Subject: Control panel overlay for our wafer scrubber

We build and service wafer scrubbers and need a self-adhesive overlay for the control panel, about 150 a year for new machines and spares. Technicians fit it by hand, up to 0.25 mm out of place. Operators read red LED displays and lamps through it and press our switches through it. It should be a middle-priced part.

It covers a 240 × 118 mm field on an aluminium plate. From the centre, in mm: M3 screws on 226 × 104; switches with 3/4 inch bushes at (−87, −36.5) and (−50.5, −36.5). The first needs a round-ended notch 2.5 wide, reaching 13.5 left of its centre; the second a 1.5 nick on the rim, lower left.

The plate has a hole for each key. Square, 13 wide: 4 columns by 5 rows at 15 pitch about (74, 10.5), and one at (−95.5, 13). Round, 16 across: y −41, x −20, 2.5, 26.5, 49, 71.5 and 95.5. The switches make 0.3 below the plate's face. The overlay may add at most 3 N to any key, and neighbouring keys must not trip.

Displays show 7.5 high. At y 34.5: 8 wide at x −95.5 and −74; 20.5 wide at −54, −26 and 18; 17 wide at −4. One more, 83 wide, sits at (−13, −9.5). Lamps show 3 across: seven at 12.5 pitch about (−12.5, 12.5), then (−29.5, −33.5), (−9, −43.5), (11.5, −33.5) and (80.5, −33.5). Unlit segments should look dark.

The panel works in a cleanroom near 22 °C and gets deionised water splashes and wipes with dilute isopropyl alcohol. Splashes must not reach the electronics. A 15 N fingertip on a display must leave no mark. An idle machine may stand at −5 to 65 °C, and the overlay should stay flat.

You convert films. We won't pay for cutting dies, and you cannot print artwork, so legends are outside this order.

The designer's answer:

**What fingers, light and splashes ask for**

The overlay has no circuit: switches, displays and lamps belong to the machine. It has to be soft over 27 keys, clear over 18 displays and lamps, opaque elsewhere and tight at the edges. The key force limits the thickness, and a finger on the long display limits how thin the front can be. At 150 a year without dies, every shape is laser cut.

**Reading displays through an unbroken front**

1. *The front is one clear sheet.* Windows cut through it would leave pits that hold dirt and water. The face film therefore runs over every key and display, and has only the six holes for screws and switches. It is matt polyester with a hard coat, which bears water and dilute alcohol.

2. *Films do the work of inks.* The usual way to frame and tint the windows is to print behind the front sheet, but this shop cannot print artwork. An opaque mask film with cut windows frames the light, and a transparent red film behind it gives the contrast. Room light crosses the red film twice and the LED's light only once, so unlit segments look dark.

3. *The mask is also the glue.* It is 0.05 mm thick: 0.025 mm of grey polyester with adhesive on both faces. It bonds the face film to the filter everywhere except in its 7 windows and 11 lamp dots, so no adhesive clouds the view. Each window is a closed cell 0.05 mm deep.

4. *The filter is a full sheet.* Separate red patches would each have to be placed. A full sheet of 0.025 mm needs no register, and it also keeps the switch caps off the mask's rear adhesive.

**Twenty-seven keys under one film**

5. *The bending stack is 0.2 mm thick.* That is 0.125 face, 0.05 mask and 0.025 filter. The filter's back lies 0.05 mm above the plate, on the mounting adhesive, so a key travels 0.05 + 0.3 = 0.35 mm.
   - Over a 13 mm square hole, bending alone takes 0.35 × 2.9 / (0.0056 × 13²) = 1.1 N. This takes the film as clamped at the hole's edge, and the plate stiffness of 2.9 N·mm assumes 4 GPa and rigid glue lines. Stretch adds to this.
   - A 0.25 mm face film would make the stack 0.325 mm thick. Bending stiffness goes with the cube, so the same sum gives about 4.7 N, over the 3 N limit.
   - A thinner face would crease sooner under a finger on a display.

6. *No mounting adhesive lies behind the keys.* Adhesive there would stick to the switch caps. One alternative is a grid of tape between the keypad's holes, but at 15 mm pitch those strips could be at most 2 mm wide. Strips under 3 mm are hard to handle in soft tape. The keypad therefore gets one opening of 62 × 74.5 mm, and the plate's own 2 mm webs support the film between keys.

**Holding on and keeping water out**

7. *Acrylic transfer tape, 0.05 mm thick, holds the overlay.* A thicker tape would add its extra thickness to the key travel. The tape has five openings:
   - the keypad
   - the round keys with the four mode lamps
   - the readouts with the single square key, in an L shape
   - the seven lamps in a row
   - the long display

8. *The tape stays one connected web.* Its narrowest strip, between the keypad and the round keys, is 4.5 mm. The border outside the openings is 8 mm at the bottom edge and wider on the other sides. All six holes are ringed by adhesive, with 5 mm between a screw hole and the outer edge.

9. *Openings clear the light by at least 1 mm.* The tightest places are at the lamps. Layers register within 0.25 mm, so adhesive cannot show in a window.

10. *The liner is the tape's own siliconised kraft paper*, 0.1 mm thick, with the same outline and openings as the adhesive.

**Six holes that must line up by hand**

11. *Holes and outline are cut once, through the finished stack.* Layers cut to size first would show steps of up to 0.25 mm at every edge.

12. *The screw holes absorb the fitting error; the switch holes barely do.* The 19.6 mm switch holes leave (19.6 − 19.05) / 2 = 0.275 mm around each bush. The 4 mm screw holes leave 0.5 mm around M3. The notch and nick follow the customer's sizes.

**Bought stock**

- Clear hard-coated polyester, 0.125 mm
- Opaque double-coated polyester, 0.05 mm
- Transparent red polyester, 0.025 mm
- Acrylic transfer tape, 0.05 mm, on its paper liner

**Making the layers**

- All blanks are 270 × 148 mm, which leaves 15 mm of scrap all round, with two register holes in the margin. Programs allow for a 0.15 mm kerf.
- Tape and liner: the five openings are laser cut through both together, under a cover paper, so the soft adhesive never leaves its liner.
- Mask film: windows and lamp dots are laser cut between its release films.
- Face and filter films: only the register holes are cut before laminating.

**Laminating and final cut**

1. Lay the tape on two pins, liner down, and take off its cover paper.
2. Roll on the filter film from one end, driving out the air.
3. Strip the mask film's rear release film and roll it on, then strip the front one and roll on the face film, over the same pins in filtered air. Pass the stack through the nip rollers.
4. Laser cut the holes and outline through all layers.
5. Inspect the windows against a lamp and bag the overlay flat. The liner is open behind the windows, so the bag has to keep dust off the filter.

On the machine, the technician peels the liner, lines up the holes, rolls the overlay down, and fits screws and switch nuts over it.

**Check against the brief**

- **Field, screw and switch positions:** met. The outline is 240 × 118 mm, the screw holes are on 226 × 104 mm and the switch holes at (−87, −36.5) and (−50.5, −36.5).
- **Fitting 0.25 mm out of place:** not shown at the bushes. If 0.25 mm is the total offset, nominal sizes leave only 0.025 mm to spare, before any cutting error. An overlay 0.25 mm out both sideways and upwards is 0.35 mm off and would touch them. The switch holes must grow to at least 19.05 + 2 × 0.354 = 19.76 mm, plus the cutting tolerance.
- **At most 3 N added per key:** to be tested. With stretch, point-load estimates are about 2.4 N on the keypad, 1.9 N at a round key and 2.6 N at the single square key; a broad fingertip needs more, perhaps over 3 N. That load has to be worked out too; if it is over, the face film must be thinner and the push on a display checked again.
- **Neighbouring keys do not trip:** to be tested. It relies on the plate's webs, because the film is not bonded to them.
- **Displays and lamps shown at full size:** met in width and height only at nominal position. 1 mm radii round off the corners of the display windows, and register and fitting errors together can shift them by up to 0.5 mm, which hides as much at one edge. Windows and lamp dots must grow by 0.5 mm a side, unless the buyer confirms that nothing lit comes so near the edge. Dark unlit segments are to be tested.
- **15 N fingertip on a display:** to be tested. The face film bridges 7.5 mm at the long window, and a hard push may crease it at the edges. If it does, the displays need a clear support behind the filter, which the model lacks.
- **Water and alcohol wipes:** polyester suits both; the edge seal is to be tested. Screws and switches need their own sealing washers.
- **Flat from −5 to 65 °C:** missed at the cold end. Aluminium grows 23 ppm/K and polyester 18, so warmth pulls the film taut: 5 × 10⁻⁶ × 43 K × 4,000 MPa = 0.9 MPa at 65 °C. Cold leaves the unbonded keypad film slack. It may bow by some tenths of a millimetre, which adds idle stroke. This is the price of the single keypad opening. Before release, either the buyer must accept this bow on a cold, idle machine, or tape must also run along the webs between the key columns. Strips of 2 mm or less first have to be proved in cutting and peeling, and they may bring those keys nearer the single key's 2.6 N. The model still has the single keypad opening, with no tape along the webs.
- **No dies, no printed artwork:** met. Legends added later would have to go on the back of the face film before laminating.
- **Middle price:** not costed. Films, laser time and hand laminating have to be priced for 150 a year.

Two smaller weak spots remain. The liner has no tab, so peeling starts with a fingernail at a corner. Its paper also sheds fibres, so it should be peeled away from open wafers.

design.py (build123d, millimetres) builds the pieces and their assembly, and ends with product, the parts list, where each made piece names the folder of its shop programs. Its other words: bodies: what moves as one, the first standing still; joins: how the copies of a body hold; joints: a tree, each at 0 in the pose drawn; loose: taken away before the rest moves; flexible: thin and springy; order: each copy with the way it comes from, and how far; show: about six seconds of the product at work; stands: false if it is held, hung or bolted down; mounted: what a wall, door or bench holds; part_of: the larger machine; yearly: how many are made in a year; spec: the ratings, loads, sizes and flows of such a product.

FILE: design.py
"""Self-adhesive control panel overlay of a wafer scrubber, lying face up on its release liner."""

from build123d import *


WIDTH, HEIGHT = 240, 118

# Layers, from the back
LINER_T = 0.1
ADHESIVE_T = 0.05  # 2 mil transfer tape, 3M 467
FILTER_T = 0.025  # 1 mil stock
MASK_T = 0.05  # 1 mil film with half a mil of adhesive on each face
FACE_T = 0.125  # 5 mil stock
ADHESIVE_Z = LINER_T
FILTER_Z = ADHESIVE_Z + ADHESIVE_T
MASK_Z = FILTER_Z + FILTER_T
FACE_Z = MASK_Z + MASK_T
THICKNESS = FACE_Z + FACE_T
PEEL = 60  # how far the liner is drawn off

# Holes, cut once through the laminated stack
SCREW_D, SCREW_INSET = 4, 7  # clearance for No. 6 or M3 panel screws
SWITCH_D, SWITCH_Y = 19.6, -36.5  # passes a 3/4 inch (19.05) bush with the overlay laid 0.25 off
SWITCH_X, LOCK_X = -87, -50.5
NOTCH_W, NOTCH_REACH = 2.5, 13.5  # for the left switch's locating lug
NICK_D, NICK_ANGLE = 1.5, 225  # on the rim of the key switch's hole

# Display windows, each as (middle x, middle y, width)
WINDOW_H, WINDOW_R = 7.5, 1
PROGRAM_X, READOUT_Y, DIAGNOSTIC_Y = -95.5, 34.5, -9.5
WINDOWS = {"program": (PROGRAM_X, READOUT_Y, 8), "event": (-74, READOUT_Y, 8), "time": (-54, READOUT_Y, 20.5),
           "speed": (-26, READOUT_Y, 20.5), "brush": (-4, READOUT_Y, 17), "operation": (18, READOUT_Y, 20.5),
           "diagnostic": (-13, DIAGNOSTIC_Y, 83)}

# Lamp windows
LAMP_D = 3
DEVIATION_AT, DEVIATION_PITCH, DEVIATION_LAMPS = (-12.5, 12.5), 12.5, 7
MODE_Y = -33.5
MODE_LAMPS = {"manual": (-29.5, MODE_Y), "auto": (-9, -43.5), "single": (11.5, MODE_Y), "stop": (80.5, MODE_Y)}

# The 27 flat keys. Each dishes into a hole of its own in the machine's plate, whose webs hold its neighbours still
KEYPAD_AT, KEY_COLUMNS, KEY_ROWS, KEY_PITCH = (74, 10.5), 4, 5, 15
SELECT_AT = (PROGRAM_X, 13)
ROUND_KEYS_X, ROUND_KEYS_Y = (-20, 2.5, 26.5, 49, 71.5, 95.5), -41
KEY_HOLE_W, KEY_HOLE_D = 13, 16  # behind the square and the round keys
KEY_TRAVEL = 0.35  # until the machine's switch makes
KEY_SEATS = [(f"{KEY_COLUMNS} x {KEY_ROWS} key cells, {KEY_HOLE_W} square at {KEY_PITCH} pitch", KEYPAD_AT),
             (f"key cell, {KEY_HOLE_W} square", SELECT_AT),
             *[(f"key cell, {KEY_HOLE_D} round", (x, ROUND_KEYS_Y)) for x in ROUND_KEYS_X]]

# Openings that keep the mounting adhesive off keys and windows, each as (left, right, bottom, top)
KEYS_RIGHT, DISPLAYS_LEFT, DISPLAYS_RIGHT = 105.5, -57, 30
SELECT_LEFT, READOUTS_TOP = -103.5, 46.5
OPENINGS = {
    "keypad": (43.5, KEYS_RIGHT, -26.5, 48),
    "round keys": (-33, KEYS_RIGHT, -51, -31),
    "select key": (SELECT_LEFT, -87.5, 6, READOUTS_TOP),
    "readouts": (SELECT_LEFT, DISPLAYS_RIGHT, 25, READOUTS_TOP),
    "deviation lamps": (DISPLAYS_LEFT, DISPLAYS_RIGHT, 10, 17),
    "diagnostic": (DISPLAYS_LEFT, DISPLAYS_RIGHT, -20, 2.5),
}


def panel_outline():
    """The outline, screw holes and switch cut-outs that all layers share."""
    with BuildSketch() as outline:
        Rectangle(WIDTH, HEIGHT)
        with GridLocations(WIDTH - 2 * SCREW_INSET, HEIGHT - 2 * SCREW_INSET, 2, 2):
            Circle(SCREW_D / 2, mode=Mode.SUBTRACT)
        with Locations((SWITCH_X, SWITCH_Y), (LOCK_X, SWITCH_Y)):
            Circle(SWITCH_D / 2, mode=Mode.SUBTRACT)
        with Locations((SWITCH_X - NOTCH_REACH / 2, SWITCH_Y)):
            SlotOverall(NOTCH_REACH, NOTCH_W, mode=Mode.SUBTRACT)
        with Locations((LOCK_X, SWITCH_Y)), PolarLocations(SWITCH_D / 2, 1, NICK_ANGLE):
            Circle(NICK_D / 2, mode=Mode.SUBTRACT)
    return outline.sketch


def tape_outline():
    """The web of transfer tape: one shape for the adhesive and its liner."""
    with BuildSketch() as web:
        add(panel_outline())
        for left, right, bottom, top in OPENINGS.values():
            with Locations((left, bottom)):
                Rectangle(right - left, top - bottom, align=Align.MIN, mode=Mode.SUBTRACT)
    return web.sketch


def window_pattern():
    """Where the light of the displays and lamps passes."""
    with BuildSketch() as windows:
        for x, y, width in WINDOWS.values():
            with Locations((x, y)):
                RectangleRounded(width, WINDOW_H, WINDOW_R)
        with Locations(DEVIATION_AT), GridLocations(DEVIATION_PITCH, 0, DEVIATION_LAMPS, 1):
            Circle(LAMP_D / 2)
        with Locations(*MODE_LAMPS.values()):
            Circle(LAMP_D / 2)
    return windows.sketch


def make_face_film():
    """The wipe-clean front: one clear matt sheet, unbroken over all windows and keys. Its legends are left off."""
    with BuildPart() as film:
        with BuildSketch():
            add(panel_outline())
        extrude(amount=FACE_T)
    return film.part


def make_mask_film():
    """Opaque and double-coated: it frames the displays and lamps, and bonds the filter to the face film."""
    with BuildPart() as mask:
        with BuildSketch():
            add(panel_outline())
            add(window_pattern(), mode=Mode.SUBTRACT)
        extrude(amount=MASK_T)
    return mask.part


def make_filter_film():
    """The red contrast filter. It shuts the windows from behind and takes the wear of the switch caps."""
    with BuildPart() as film:
        with BuildSketch():
            add(panel_outline())  # it runs on over the tape to the edges
        extrude(amount=FILTER_T)
    return film.part


def make_mounting_adhesive():
    """Holds and seals the overlay on the machine's front plate."""
    with BuildPart() as adhesive:
        with BuildSketch():
            add(tape_outline())
        extrude(amount=ADHESIVE_T)
    return adhesive.part


def make_release_liner():
    """The tape's own siliconised paper, which stays on the adhesive until the overlay is fitted."""
    with BuildPart() as liner:
        with BuildSketch():
            add(tape_outline())
        extrude(amount=LINER_T)
    return liner.part


if __name__ == "__main__":
    assembly = Compound(children=[
        Location((0, 0, 0)) * make_release_liner(),  # Release liner-1
        Location((0, 0, ADHESIVE_Z)) * make_mounting_adhesive(),  # Mounting adhesive-1
        Location((0, 0, FILTER_Z)) * make_filter_film(),  # Filter film-1
        Location((0, 0, MASK_Z)) * make_mask_film(),  # Mask film-1
        Location((0, 0, FACE_Z)) * make_face_film(),  # Face film-1
    ])

product = {
    "name": "Wafer scrubber control panel overlay",
    "yearly": 150,
    "part_of": "wafer scrubber",
    "stands": False,  # held in the hand to be peeled, then stuck on the machine
    "mounted": ["Mounting adhesive-1"],  # the machine's plate holds it only once the liner is off
    "pieces": {
        # All three films are polyester: it bears alcohol, and grows with heat nearly as the aluminium plate does
        "Face film": {"folder": "face_film", "material": "polyester film", "finish": "clear", "flexible": True},
        "Mask film": {"folder": "mask_film", "material": "polyester film", "finish": "#92948a plastic", "flexible": True},
        "Filter film": {"folder": "filter_film", "material": "polyester film", "finish": "#5c1216 plastic", "flexible": True},
        "Mounting adhesive": {"folder": "mounting_adhesive", "material": "acrylic", "finish": "clear"},
        "Release liner": {"folder": "release_liner", "material": "kraft paper", "finish": "#b89f68 paper"},
    },
    # Each key bends onto the machine's switch and springs back; the overlay stands as one body
    "bodies": {"overlay": ["Face film-1", "Mask film-1", "Filter film-1", "Mounting adhesive-1"],
               "liner": ["Release liner-1"]},
    "joins": [["Filter film-1", "Mounting adhesive-1", "glue"],
              ["Mask film-1", "Filter film-1", "glue"],
              ["Face film-1", "Mask film-1", "glue"]],
    "joints": [{"name": "peel", "type": "slide", "on": "overlay", "moves": "liner",
                "at": [0, 0, ADHESIVE_Z], "axis": [0, 0, -1], "range": [0, PEEL], "loose": True}],
    "order": [
        {"put": ["Release liner-1"]},
        *[{"put": [layer], "from": [0, 0, 1], "travel": 20}
          for layer in ("Mounting adhesive-1", "Filter film-1", "Mask film-1", "Face film-1")],
    ],
    "show": [{"move": {"peel": PEEL}, "seconds": 6}],
    "spec": {
        "size": [WIDTH, HEIGHT, THICKNESS],
        "grams": 10,
        "range_c": [-5, 65],
        "meets": ["deionised water", "dilute isopropyl alcohol"],  # splashes and wipes on the front
        "mates": [["Face film-1", f"holes {WIDTH - 2 * SCREW_INSET} x {HEIGHT - 2 * SCREW_INSET}"],
                  *[["Face film-1", "3/4 inch switch hole", [x, SWITCH_Y, THICKNESS], [0, 0, 1]] for x in (SWITCH_X, LOCK_X)],
                  ["Mounting adhesive-1", "aluminium front plate, pierced behind each key, window and lamp",
                   [0, 0, ADHESIVE_Z], [0, 0, -1]],
                  *[["Filter film-1", f"{seat} in the plate, switch making after {KEY_TRAVEL}", [*at, FILTER_Z], [0, 0, -1]]
                    for seat, at in KEY_SEATS]],
    },
}
